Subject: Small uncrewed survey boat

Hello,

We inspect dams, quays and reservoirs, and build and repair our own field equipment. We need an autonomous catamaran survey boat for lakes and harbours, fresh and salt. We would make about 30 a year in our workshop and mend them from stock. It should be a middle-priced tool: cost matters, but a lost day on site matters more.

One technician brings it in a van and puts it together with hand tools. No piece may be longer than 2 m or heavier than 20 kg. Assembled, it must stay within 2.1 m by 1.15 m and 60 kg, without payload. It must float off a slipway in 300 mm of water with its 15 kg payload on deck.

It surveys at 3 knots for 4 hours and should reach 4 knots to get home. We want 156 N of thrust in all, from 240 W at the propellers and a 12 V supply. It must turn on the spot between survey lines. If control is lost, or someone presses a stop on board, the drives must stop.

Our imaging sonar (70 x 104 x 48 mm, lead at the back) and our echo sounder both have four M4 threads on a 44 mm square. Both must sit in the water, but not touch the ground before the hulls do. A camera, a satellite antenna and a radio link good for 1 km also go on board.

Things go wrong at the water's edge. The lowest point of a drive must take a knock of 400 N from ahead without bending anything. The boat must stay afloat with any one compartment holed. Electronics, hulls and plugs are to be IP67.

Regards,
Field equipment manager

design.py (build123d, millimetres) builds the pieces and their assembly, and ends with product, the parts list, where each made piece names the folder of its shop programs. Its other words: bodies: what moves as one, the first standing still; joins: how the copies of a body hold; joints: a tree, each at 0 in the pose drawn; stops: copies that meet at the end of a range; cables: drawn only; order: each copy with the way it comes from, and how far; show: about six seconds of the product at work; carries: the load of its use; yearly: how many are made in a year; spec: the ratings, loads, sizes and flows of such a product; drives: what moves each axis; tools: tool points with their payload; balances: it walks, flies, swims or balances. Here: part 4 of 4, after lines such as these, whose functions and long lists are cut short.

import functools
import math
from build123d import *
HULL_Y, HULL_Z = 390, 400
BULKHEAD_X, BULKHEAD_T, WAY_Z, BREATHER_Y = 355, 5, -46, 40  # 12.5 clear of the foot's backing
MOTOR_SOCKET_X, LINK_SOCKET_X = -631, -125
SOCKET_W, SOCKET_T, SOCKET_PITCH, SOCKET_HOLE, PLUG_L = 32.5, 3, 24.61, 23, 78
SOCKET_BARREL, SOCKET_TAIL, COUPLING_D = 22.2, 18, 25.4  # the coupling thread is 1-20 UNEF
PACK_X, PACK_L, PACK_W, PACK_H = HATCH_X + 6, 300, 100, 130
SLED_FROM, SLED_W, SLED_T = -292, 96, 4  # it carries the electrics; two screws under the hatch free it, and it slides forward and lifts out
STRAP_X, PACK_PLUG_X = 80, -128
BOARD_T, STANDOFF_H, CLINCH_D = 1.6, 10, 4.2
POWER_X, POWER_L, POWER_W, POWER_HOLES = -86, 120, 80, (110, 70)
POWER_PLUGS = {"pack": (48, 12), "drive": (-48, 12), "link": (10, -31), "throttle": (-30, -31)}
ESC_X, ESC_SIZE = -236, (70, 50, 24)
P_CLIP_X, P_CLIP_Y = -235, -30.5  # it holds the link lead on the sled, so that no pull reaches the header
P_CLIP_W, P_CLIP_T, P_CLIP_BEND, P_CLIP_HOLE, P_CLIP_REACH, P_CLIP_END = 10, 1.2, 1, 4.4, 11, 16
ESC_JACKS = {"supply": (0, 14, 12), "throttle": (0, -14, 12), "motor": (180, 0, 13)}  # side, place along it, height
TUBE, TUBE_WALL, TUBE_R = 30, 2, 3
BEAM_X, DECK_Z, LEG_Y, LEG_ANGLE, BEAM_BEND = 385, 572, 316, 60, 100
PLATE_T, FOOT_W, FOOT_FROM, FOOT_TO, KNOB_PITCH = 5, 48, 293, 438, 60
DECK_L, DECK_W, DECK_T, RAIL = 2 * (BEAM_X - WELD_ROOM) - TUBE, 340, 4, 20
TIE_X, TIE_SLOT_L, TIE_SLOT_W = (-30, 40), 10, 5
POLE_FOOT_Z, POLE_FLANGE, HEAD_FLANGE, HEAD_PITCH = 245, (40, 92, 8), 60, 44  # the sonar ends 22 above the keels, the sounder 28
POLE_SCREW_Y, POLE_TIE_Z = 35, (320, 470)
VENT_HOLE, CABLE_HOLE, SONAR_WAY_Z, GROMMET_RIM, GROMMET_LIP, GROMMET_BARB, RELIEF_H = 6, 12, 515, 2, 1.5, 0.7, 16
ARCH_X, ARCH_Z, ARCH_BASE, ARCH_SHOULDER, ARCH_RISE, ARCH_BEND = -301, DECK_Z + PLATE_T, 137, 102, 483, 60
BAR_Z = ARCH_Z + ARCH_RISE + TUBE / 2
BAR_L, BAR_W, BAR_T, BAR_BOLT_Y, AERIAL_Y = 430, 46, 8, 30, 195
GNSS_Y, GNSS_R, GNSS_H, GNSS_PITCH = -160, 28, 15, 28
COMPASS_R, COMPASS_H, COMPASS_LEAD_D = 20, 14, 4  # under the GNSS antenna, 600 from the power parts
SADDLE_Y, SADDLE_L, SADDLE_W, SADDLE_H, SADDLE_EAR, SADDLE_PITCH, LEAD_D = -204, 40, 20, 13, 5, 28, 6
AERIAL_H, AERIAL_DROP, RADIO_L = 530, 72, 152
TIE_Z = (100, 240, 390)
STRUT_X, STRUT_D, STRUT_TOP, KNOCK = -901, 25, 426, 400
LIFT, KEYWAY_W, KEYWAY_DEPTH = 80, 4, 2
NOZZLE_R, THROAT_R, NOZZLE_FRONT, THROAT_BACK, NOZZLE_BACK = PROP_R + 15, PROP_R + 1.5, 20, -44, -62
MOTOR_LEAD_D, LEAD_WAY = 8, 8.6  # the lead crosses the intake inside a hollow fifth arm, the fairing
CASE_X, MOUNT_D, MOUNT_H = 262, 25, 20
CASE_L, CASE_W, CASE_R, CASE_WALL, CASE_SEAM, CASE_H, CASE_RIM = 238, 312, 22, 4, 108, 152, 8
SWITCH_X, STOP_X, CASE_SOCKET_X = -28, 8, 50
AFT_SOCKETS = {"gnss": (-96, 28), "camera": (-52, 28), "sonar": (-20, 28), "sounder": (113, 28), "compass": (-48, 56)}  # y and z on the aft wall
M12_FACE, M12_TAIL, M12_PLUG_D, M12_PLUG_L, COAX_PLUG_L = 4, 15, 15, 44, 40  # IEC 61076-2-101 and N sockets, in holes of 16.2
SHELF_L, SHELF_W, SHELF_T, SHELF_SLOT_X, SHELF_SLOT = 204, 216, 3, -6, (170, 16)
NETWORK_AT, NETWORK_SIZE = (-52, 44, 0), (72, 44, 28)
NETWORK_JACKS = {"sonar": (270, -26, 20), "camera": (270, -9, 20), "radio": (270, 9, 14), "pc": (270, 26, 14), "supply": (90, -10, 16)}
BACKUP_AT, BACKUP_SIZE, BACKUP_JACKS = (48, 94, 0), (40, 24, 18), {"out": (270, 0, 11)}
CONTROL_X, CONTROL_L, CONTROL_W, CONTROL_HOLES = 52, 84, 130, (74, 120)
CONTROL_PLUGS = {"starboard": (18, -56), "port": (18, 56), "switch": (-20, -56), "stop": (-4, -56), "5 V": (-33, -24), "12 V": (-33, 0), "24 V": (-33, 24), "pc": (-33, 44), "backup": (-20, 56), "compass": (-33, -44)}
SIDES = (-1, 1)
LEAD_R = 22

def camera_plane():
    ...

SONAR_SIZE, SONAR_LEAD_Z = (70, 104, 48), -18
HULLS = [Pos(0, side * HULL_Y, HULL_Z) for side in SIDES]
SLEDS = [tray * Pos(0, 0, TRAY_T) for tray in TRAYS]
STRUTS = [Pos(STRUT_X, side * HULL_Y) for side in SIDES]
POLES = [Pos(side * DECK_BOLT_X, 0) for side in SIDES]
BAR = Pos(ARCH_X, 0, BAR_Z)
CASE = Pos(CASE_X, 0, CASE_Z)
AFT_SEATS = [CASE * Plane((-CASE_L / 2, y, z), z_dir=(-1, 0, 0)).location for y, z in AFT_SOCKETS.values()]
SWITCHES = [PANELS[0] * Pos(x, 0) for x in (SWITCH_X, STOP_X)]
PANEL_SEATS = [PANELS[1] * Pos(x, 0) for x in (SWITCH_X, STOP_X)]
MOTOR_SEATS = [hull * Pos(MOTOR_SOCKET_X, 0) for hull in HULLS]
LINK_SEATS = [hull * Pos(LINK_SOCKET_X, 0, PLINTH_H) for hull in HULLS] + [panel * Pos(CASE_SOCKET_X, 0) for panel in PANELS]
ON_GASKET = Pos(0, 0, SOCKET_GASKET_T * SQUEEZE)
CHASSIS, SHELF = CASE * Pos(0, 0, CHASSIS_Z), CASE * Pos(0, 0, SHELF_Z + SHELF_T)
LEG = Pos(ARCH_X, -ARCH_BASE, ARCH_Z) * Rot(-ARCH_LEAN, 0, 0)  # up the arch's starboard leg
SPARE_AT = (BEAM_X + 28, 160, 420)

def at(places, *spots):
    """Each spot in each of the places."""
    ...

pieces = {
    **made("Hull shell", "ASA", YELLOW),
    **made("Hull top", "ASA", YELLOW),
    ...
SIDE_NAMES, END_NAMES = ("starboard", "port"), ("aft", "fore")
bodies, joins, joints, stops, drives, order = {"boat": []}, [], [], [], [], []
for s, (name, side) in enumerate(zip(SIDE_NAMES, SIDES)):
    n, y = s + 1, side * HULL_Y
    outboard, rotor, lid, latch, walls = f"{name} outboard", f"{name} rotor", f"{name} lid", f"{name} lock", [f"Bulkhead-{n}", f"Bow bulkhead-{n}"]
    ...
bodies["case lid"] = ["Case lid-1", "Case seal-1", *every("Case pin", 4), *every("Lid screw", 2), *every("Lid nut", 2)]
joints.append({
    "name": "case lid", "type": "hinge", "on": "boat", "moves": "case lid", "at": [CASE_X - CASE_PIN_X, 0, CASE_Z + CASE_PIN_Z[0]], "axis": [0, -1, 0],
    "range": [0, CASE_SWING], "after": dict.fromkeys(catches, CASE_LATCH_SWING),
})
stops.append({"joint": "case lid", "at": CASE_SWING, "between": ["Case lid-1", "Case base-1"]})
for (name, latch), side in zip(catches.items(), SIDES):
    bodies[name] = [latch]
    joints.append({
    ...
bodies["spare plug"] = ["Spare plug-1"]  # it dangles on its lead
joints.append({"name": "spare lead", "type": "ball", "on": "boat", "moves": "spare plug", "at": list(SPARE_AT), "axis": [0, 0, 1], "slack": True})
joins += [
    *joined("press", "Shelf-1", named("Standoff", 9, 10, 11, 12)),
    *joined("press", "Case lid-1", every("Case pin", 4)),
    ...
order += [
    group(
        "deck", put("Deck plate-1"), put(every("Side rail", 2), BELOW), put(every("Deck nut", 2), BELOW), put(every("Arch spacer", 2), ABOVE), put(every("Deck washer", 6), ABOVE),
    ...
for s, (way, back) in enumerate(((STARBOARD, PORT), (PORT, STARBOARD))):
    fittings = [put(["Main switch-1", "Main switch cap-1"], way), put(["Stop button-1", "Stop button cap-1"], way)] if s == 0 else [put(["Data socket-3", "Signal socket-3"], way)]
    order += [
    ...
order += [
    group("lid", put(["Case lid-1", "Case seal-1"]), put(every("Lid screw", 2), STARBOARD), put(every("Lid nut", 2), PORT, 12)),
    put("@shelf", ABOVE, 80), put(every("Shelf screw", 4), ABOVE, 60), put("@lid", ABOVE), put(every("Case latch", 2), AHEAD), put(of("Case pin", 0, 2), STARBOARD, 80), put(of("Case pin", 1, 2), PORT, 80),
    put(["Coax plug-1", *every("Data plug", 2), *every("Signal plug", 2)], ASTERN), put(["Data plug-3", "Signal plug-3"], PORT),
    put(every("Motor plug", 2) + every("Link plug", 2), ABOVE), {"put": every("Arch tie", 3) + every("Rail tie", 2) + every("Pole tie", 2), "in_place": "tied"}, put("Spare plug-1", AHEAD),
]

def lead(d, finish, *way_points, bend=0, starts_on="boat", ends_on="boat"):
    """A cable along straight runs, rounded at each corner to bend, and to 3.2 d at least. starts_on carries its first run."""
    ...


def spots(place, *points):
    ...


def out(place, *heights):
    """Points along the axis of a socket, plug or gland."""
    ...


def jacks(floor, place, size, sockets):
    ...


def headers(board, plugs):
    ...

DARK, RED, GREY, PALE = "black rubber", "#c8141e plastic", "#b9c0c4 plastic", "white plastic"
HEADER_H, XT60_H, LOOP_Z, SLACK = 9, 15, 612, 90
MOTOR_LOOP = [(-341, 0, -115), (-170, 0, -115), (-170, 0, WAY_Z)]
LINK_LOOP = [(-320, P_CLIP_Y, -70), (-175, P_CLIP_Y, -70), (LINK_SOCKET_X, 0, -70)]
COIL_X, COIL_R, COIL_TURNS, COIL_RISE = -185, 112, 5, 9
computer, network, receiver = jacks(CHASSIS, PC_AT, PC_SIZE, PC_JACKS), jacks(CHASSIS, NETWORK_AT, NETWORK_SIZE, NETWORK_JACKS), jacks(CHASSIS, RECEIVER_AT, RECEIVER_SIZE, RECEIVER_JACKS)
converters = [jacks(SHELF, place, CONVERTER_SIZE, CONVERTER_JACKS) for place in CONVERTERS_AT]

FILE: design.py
backup = jacks(SHELF, BACKUP_AT, BACKUP_SIZE, BACKUP_JACKS)["out"]
control = headers(SHELF * Pos(CONTROL_X, 0, STANDOFF_H - SHELF_T), CONTROL_PLUGS)
ports = dict(zip([*AFT_SOCKETS, "radio", "spare"], AFT_SEATS + PANEL_SEATS))
cables = []

for s, (name, side) in enumerate(zip(SIDE_NAMES, SIDES)):
    hull, sled = HULLS[s], SLEDS[s]
    power, controller = headers(sled * Pos(POWER_X, 0, STANDOFF_H), POWER_PLUGS), jacks(sled * Pos(0, 0, SLED_T), (ESC_X, 0, 0), ESC_SIZE, ESC_JACKS)
    motor_seat, hull_seat, case_seat = at([MOTOR_SEATS[s], LINK_SEATS[s], LINK_SEATS[s + 2]], ON_GASKET)
    pack_z, clip_z = PACK_H + 8, SLED_T + P_CLIP_T + LEAD_D / 2
    cables += [
        lead(7, RED, *spots(sled, (PACK_X + PACK_PLUG_X - 12, 0, pack_z)), *out(power["pack"], pack_z - STANDOFF_H - BOARD_T, XT60_H), bend=40),
        lead(7, RED, *out(power["drive"], XT60_H, 60), *spots(controller["supply"], (-55, 0, 22)), *out(controller["supply"], 22, -5)),
        lead(3, PALE, *out(power["throttle"], HEADER_H, 30), *spots(controller["throttle"], (-26, 0, 20)), *out(controller["throttle"], 20, -5)),
        lead(MOTOR_LEAD_D, DARK, *out(controller["motor"], -5, 70), *spots(hull, *MOTOR_LOOP, (MOTOR_SOCKET_X, 0, WAY_Z)), *out(motor_seat, -SOCKET_TAIL)),
        lead(
            LEAD_D, GREY, *out(power["link"], HEADER_H, 52), *spots(sled, (-150, -38, 64), *[(P_CLIP_X + x, P_CLIP_Y, clip_z) for x in (35, -35)]),
            *spots(hull, *LINK_LOOP), *out(hull_seat, -SOCKET_TAIL),
        ),
        lead(MOTOR_LEAD_D, DARK, *out(STRUTS[s], NOZZLE_R + LEAD_R, LOOP_Z), *out(MOTOR_SEATS[s], LOOP_Z - HULL_Z), *out(motor_seat, PLUG_L), bend=125, starts_on=f"{name} outboard"),
        lead(12, GREY, *out(hull_seat, PLUG_L, 170), *spots(hull_seat, (40, -side * 90, 192), (300, -side * 95, 196)), *out(case_seat, PLUG_L + 70, PLUG_L), bend=SLACK),
        lead(6, GREY, *out(case_seat, -SOCKET_TAIL, -38), *spots(CASE, (CASE_SOCKET_X, side * 122, 128)), *out(control[name], 48, HEADER_H)),
    ]

rail_y, rail_z, bundle = -(DECK_W + LEAD_D) / 2, DECK_Z - 3.5, LEAD_D + 0.5
down_leg = [spots(LEG, *[(way * bundle / 2, -(TUBE + LEAD_D) / 2, z) for z in (TIE_Z[-1] + 25, TIE_Z[0] - 25)]) for way in SIDES]
camera_back = BAR * Pos(0, 0, BAR_T) * camera_plane().location
coil = spots(Pos(COIL_X, 0, DECK_Z + 5), *[(-COIL_R * math.cos(k * math.pi / 3), -COIL_R * math.sin(k * math.pi / 3), k * COIL_RISE / 6) for k in range(1, 6 * COIL_TURNS + 3)])
thin_z, low_z, loop_y = rail_z - 1.85 * bundle, rail_z - 2.65 * bundle, rail_y + 46  # the loops hang inboard of the open lid
compass_y, pole_x = -(TUBE + COMPASS_LEAD_D) / 2, -(TUBE + LEAD_D) / 2
sonar_back = POLES[1] * Plane((-SONAR_SIZE[0] / 2, 0, POLE_FOOT_Z - PLATE_T + SONAR_LEAD_Z), z_dir=(-1, 0, 0)).location
cables += [
    lead(  # camera
        LEAD_D, RED, *out(camera_back, 0, -40), *spots(BAR, (-55, -60, -10), (-25, -128, -35)), *down_leg[0], (ARCH_X + 10, rail_y - 6, DECK_Z + 8), (ARCH_X + 60, rail_y, rail_z - bundle),
        (TIE_X[1] + 55, rail_y, rail_z - bundle), (TIE_X[1] + 45, rail_y - 12, DECK_Z + 75), *out(ports["camera"], 90, M12_PLUG_L),
    ),
    lead(  # GNSS antenna
        LEAD_D, RED, *spots(BAR, *[(0, y, BAR_T + LEAD_D / 2) for y in (GNSS_Y - GNSS_R, -BAR_L / 2 - 28)], (0, -BAR_L / 2 - 18, -36)), *down_leg[1], (ARCH_X + 22, rail_y - 4, DECK_Z + 12), (ARCH_X + 70, rail_y, rail_z),
        (TIE_X[1] + 35, rail_y, rail_z), (TIE_X[1] + 35, rail_y, DECK_Z + 48), *out(ports["gnss"], 68, COAX_PLUG_L),
    ),
    lead(  # compass
        COMPASS_LEAD_D, RED, *spots(BAR, *[(x, GNSS_Y, -COMPASS_H / 2) for x in (COMPASS_R, COMPASS_R + 22)], (22, -136, -50)), *spots(LEG, *[(1.4 * bundle, compass_y, z) for z in (TIE_Z[-1] + 25, TIE_Z[0] - 25)]),
        (ARCH_X + 34, rail_y - 12, DECK_Z + 10), (ARCH_X + 80, rail_y, thin_z), (TIE_X[1] + 64, rail_y, thin_z), (TIE_X[1] + 58, rail_y - 16, DECK_Z + 90), *out(ports["compass"], 80, M12_PLUG_L),
    ),
    lead(  # network radio
        LEAD_D, PALE, *out(BAR * Pos(0, AERIAL_Y), BAR_T - AERIAL_DROP - RADIO_L, DECK_Z + 40 - BAR_Z), (ARCH_X + 130, DECK_W / 2 - 8, DECK_Z + 4), (TIE_X[1], DECK_W / 2 - 8, DECK_Z + 4),
        *spots(ports["radio"], (-60, 20, 75)), *out(ports["radio"], 75, M12_PLUG_L), bend=40,
    ),
    lead(8, DARK, *out(POLES[0], POLE_FOOT_Z - PLATE_T + RELIEF_H, DECK_Z + 10, DECK_Z + 66), *spots(POLES[0], (48, -54, DECK_Z + 60)), *coil, *out(ports["sounder"], 150, M12_PLUG_L), bend=COIL_R),
    lead(  # sonar head; its spare length hangs from the rail
        LEAD_D, DARK, *out(sonar_back, RELIEF_H, RELIEF_H + 40), *spots(POLES[1], (pole_x, 0, POLE_TIE_Z[0] - 30), (pole_x, 0, SONAR_WAY_Z)), (CASE_X, 0, SONAR_WAY_Z), (TIE_X[1] + 100, rail_y - 12, SONAR_WAY_Z), (TIE_X[1] + 45, rail_y, low_z),
        (TIE_X[1] - 30, rail_y - 0.8, low_z), (TIE_X[1], loop_y, 430), (TIE_X[1] - 45, loop_y, 430), (TIE_X[0] + 28, rail_y - 0.8, low_z),
        (TIE_X[0] - 25, rail_y, low_z), (TIE_X[0] - 25, rail_y, 370), (TIE_X[0] + 5, loop_y + 10, 370), (TIE_X[0] + 5, loop_y + 10, SONAR_WAY_Z),
        (TIE_X[0] + 35, rail_y - 16, SONAR_WAY_Z), (TIE_X[0] + 35, rail_y - 16, DECK_Z + 30), *out(ports["sonar"], 110, M12_PLUG_L),
    ),
    lead(8, DARK, *out(ports["spare"], M12_PLUG_L, 76), *spots(ports["spare"], (20, 56, 76)), (SPARE_AT[0], SPARE_AT[1] + 30, DECK_Z + 22), *out(Pos(*SPARE_AT), 80, -30), ends_on="spare plug"),
    *[lead(3, RED, *out(button, -26, -40), *spots(button, (0, 66, -40)), *out(control[plug], 38, HEADER_H)) for button, plug in zip(SWITCHES, ("switch", "stop"))],
    *[lead(3, RED, *out(control[rail], HEADER_H, 28), *spots(unit["in"], (-26, 0, 14)), *out(unit["in"], 14, -5)) for rail, unit in zip(("5 V", "12 V", "24 V"), converters)],
    lead(3, RED, *out(converters[0]["out"], -5, 24), *spots(converters[0]["out"], (30, 0, 24)), *out(receiver["supply"], 20, -5)),
    lead(3, RED, *out(converters[1]["out"], -5, 21), *out(computer["supply"], 11, -5)),
    lead(3, RED, *out(converters[2]["out"], -5, 24), *spots(converters[2]["out"], (36, 0, 24)), *spots(network["supply"], (-12, -36, 28)), *out(network["supply"], 28, -5)),
    lead(5, GREY, *out(computer["network"], -5, 28), *out(network["pc"], 40, -5)),
    *[lead(5, GREY, *out(ports[name], -M12_TAIL, -CASE_L / 2 - NETWORK_AT[0] - NETWORK_JACKS[name][1]), *out(network[name], -5)) for name in ("camera", "sonar")],
    lead(5, GREY, *out(ports["radio"], -M12_TAIL, -180), *out(network["radio"], 42, -5)),
    lead(5, GREY, *out(ports["sounder"], -M12_TAIL), *out(computer["sounder"], 38, -5)),
    lead(5, GREY, *out(ports["spare"], -M12_TAIL, -40), *out(computer["spare"], 22, -5)),
    lead(3, GREY, *out(ports["gnss"], -M12_TAIL, -30), *spots(receiver["antenna"], (0, -37, 27)), *out(receiver["antenna"], 27, -5)),
    lead(4, GREY, *out(receiver["pc"], -5, 50), *out(computer["gnss"], -5)),
    lead(3, GREY, *out(control["pc"], HEADER_H, 24), *spots(computer["control"], (-68, 0, 11)), *out(computer["control"], 11, -5)),
    lead(3, PALE, *out(control["backup"], HEADER_H, 26), *spots(backup, (-24, 0, 11)), *out(backup, 11, -5)),
    lead(3, PALE, *out(control["compass"], HEADER_H, 26), *spots(SHELF, (SHELF_SLOT_X, AFT_SOCKETS["compass"][0], 35)), *out(ports["compass"], -CASE_L / 2 - SHELF_SLOT_X, -M12_TAIL)),
]

product = {
    "name": "Autonomous survey catamaran",
    "yearly": 30,
    "pieces": pieces,
    "bodies": bodies,
    "joins": joins,
    "joints": joints,
    "stops": stops,
    "drives": drives,
    "tools": [{"on": "Deck plate-1", "at": [0, 0, DECK_Z], "payload_kg": 15}],
    "balances": True,
    "cables": cables,
    "order": order,
    "carries": [{"on": ["Deck plate-1"], "newtons": 150}],
    "show": [
        {"move": {"starboard latch": 90, "port latch": 90}, "seconds": 0.4},
        {"move": {"starboard hatch": 150, "port hatch": 150}, "seconds": 0.8},
        {"move": {"starboard hatch": 0, "port hatch": 0}, "seconds": 0.8},
        {"move": {"starboard latch": 0, "port latch": 0}, "seconds": 0.4},
        {"move": {"starboard propeller": 1440, "port propeller": -1440}, "seconds": 1.5, "steady": True},
        {"move": {"starboard propeller": 2160, "port propeller": -720}, "seconds": 0.9, "steady": True},
        {"move": {"starboard propeller": 3240, "port propeller": -1800}, "seconds": 1.1, "steady": True},
        {"move": {"starboard lift": LIFT, "port lift": LIFT}, "seconds": 0.6},
    ],
    "spec": {
        "size": [1800, 1000, None],
        "grams": 50000,
        "volts": 12,
        "watts": 240,
        "ip": 67,  # the case, the hulls and the plugs; the thrusters run flooded
        "run_hours": 4,  # at survey speed
        "loads": [
            *[{"on": f"Nozzle-{n}", "newtons": 78, "way": [1, 0, 0], "at": [STRUT_X, side * HULL_Y, NOZZLE_R]} for n, side in enumerate(SIDES, 1)],
            {"on": "Nozzle-1", "newtons": KNOCK, "way": [-1, 0, 0], "at": [STRUT_X + NOZZLE_FRONT, -HULL_Y, 4]},
        ],
    },
}
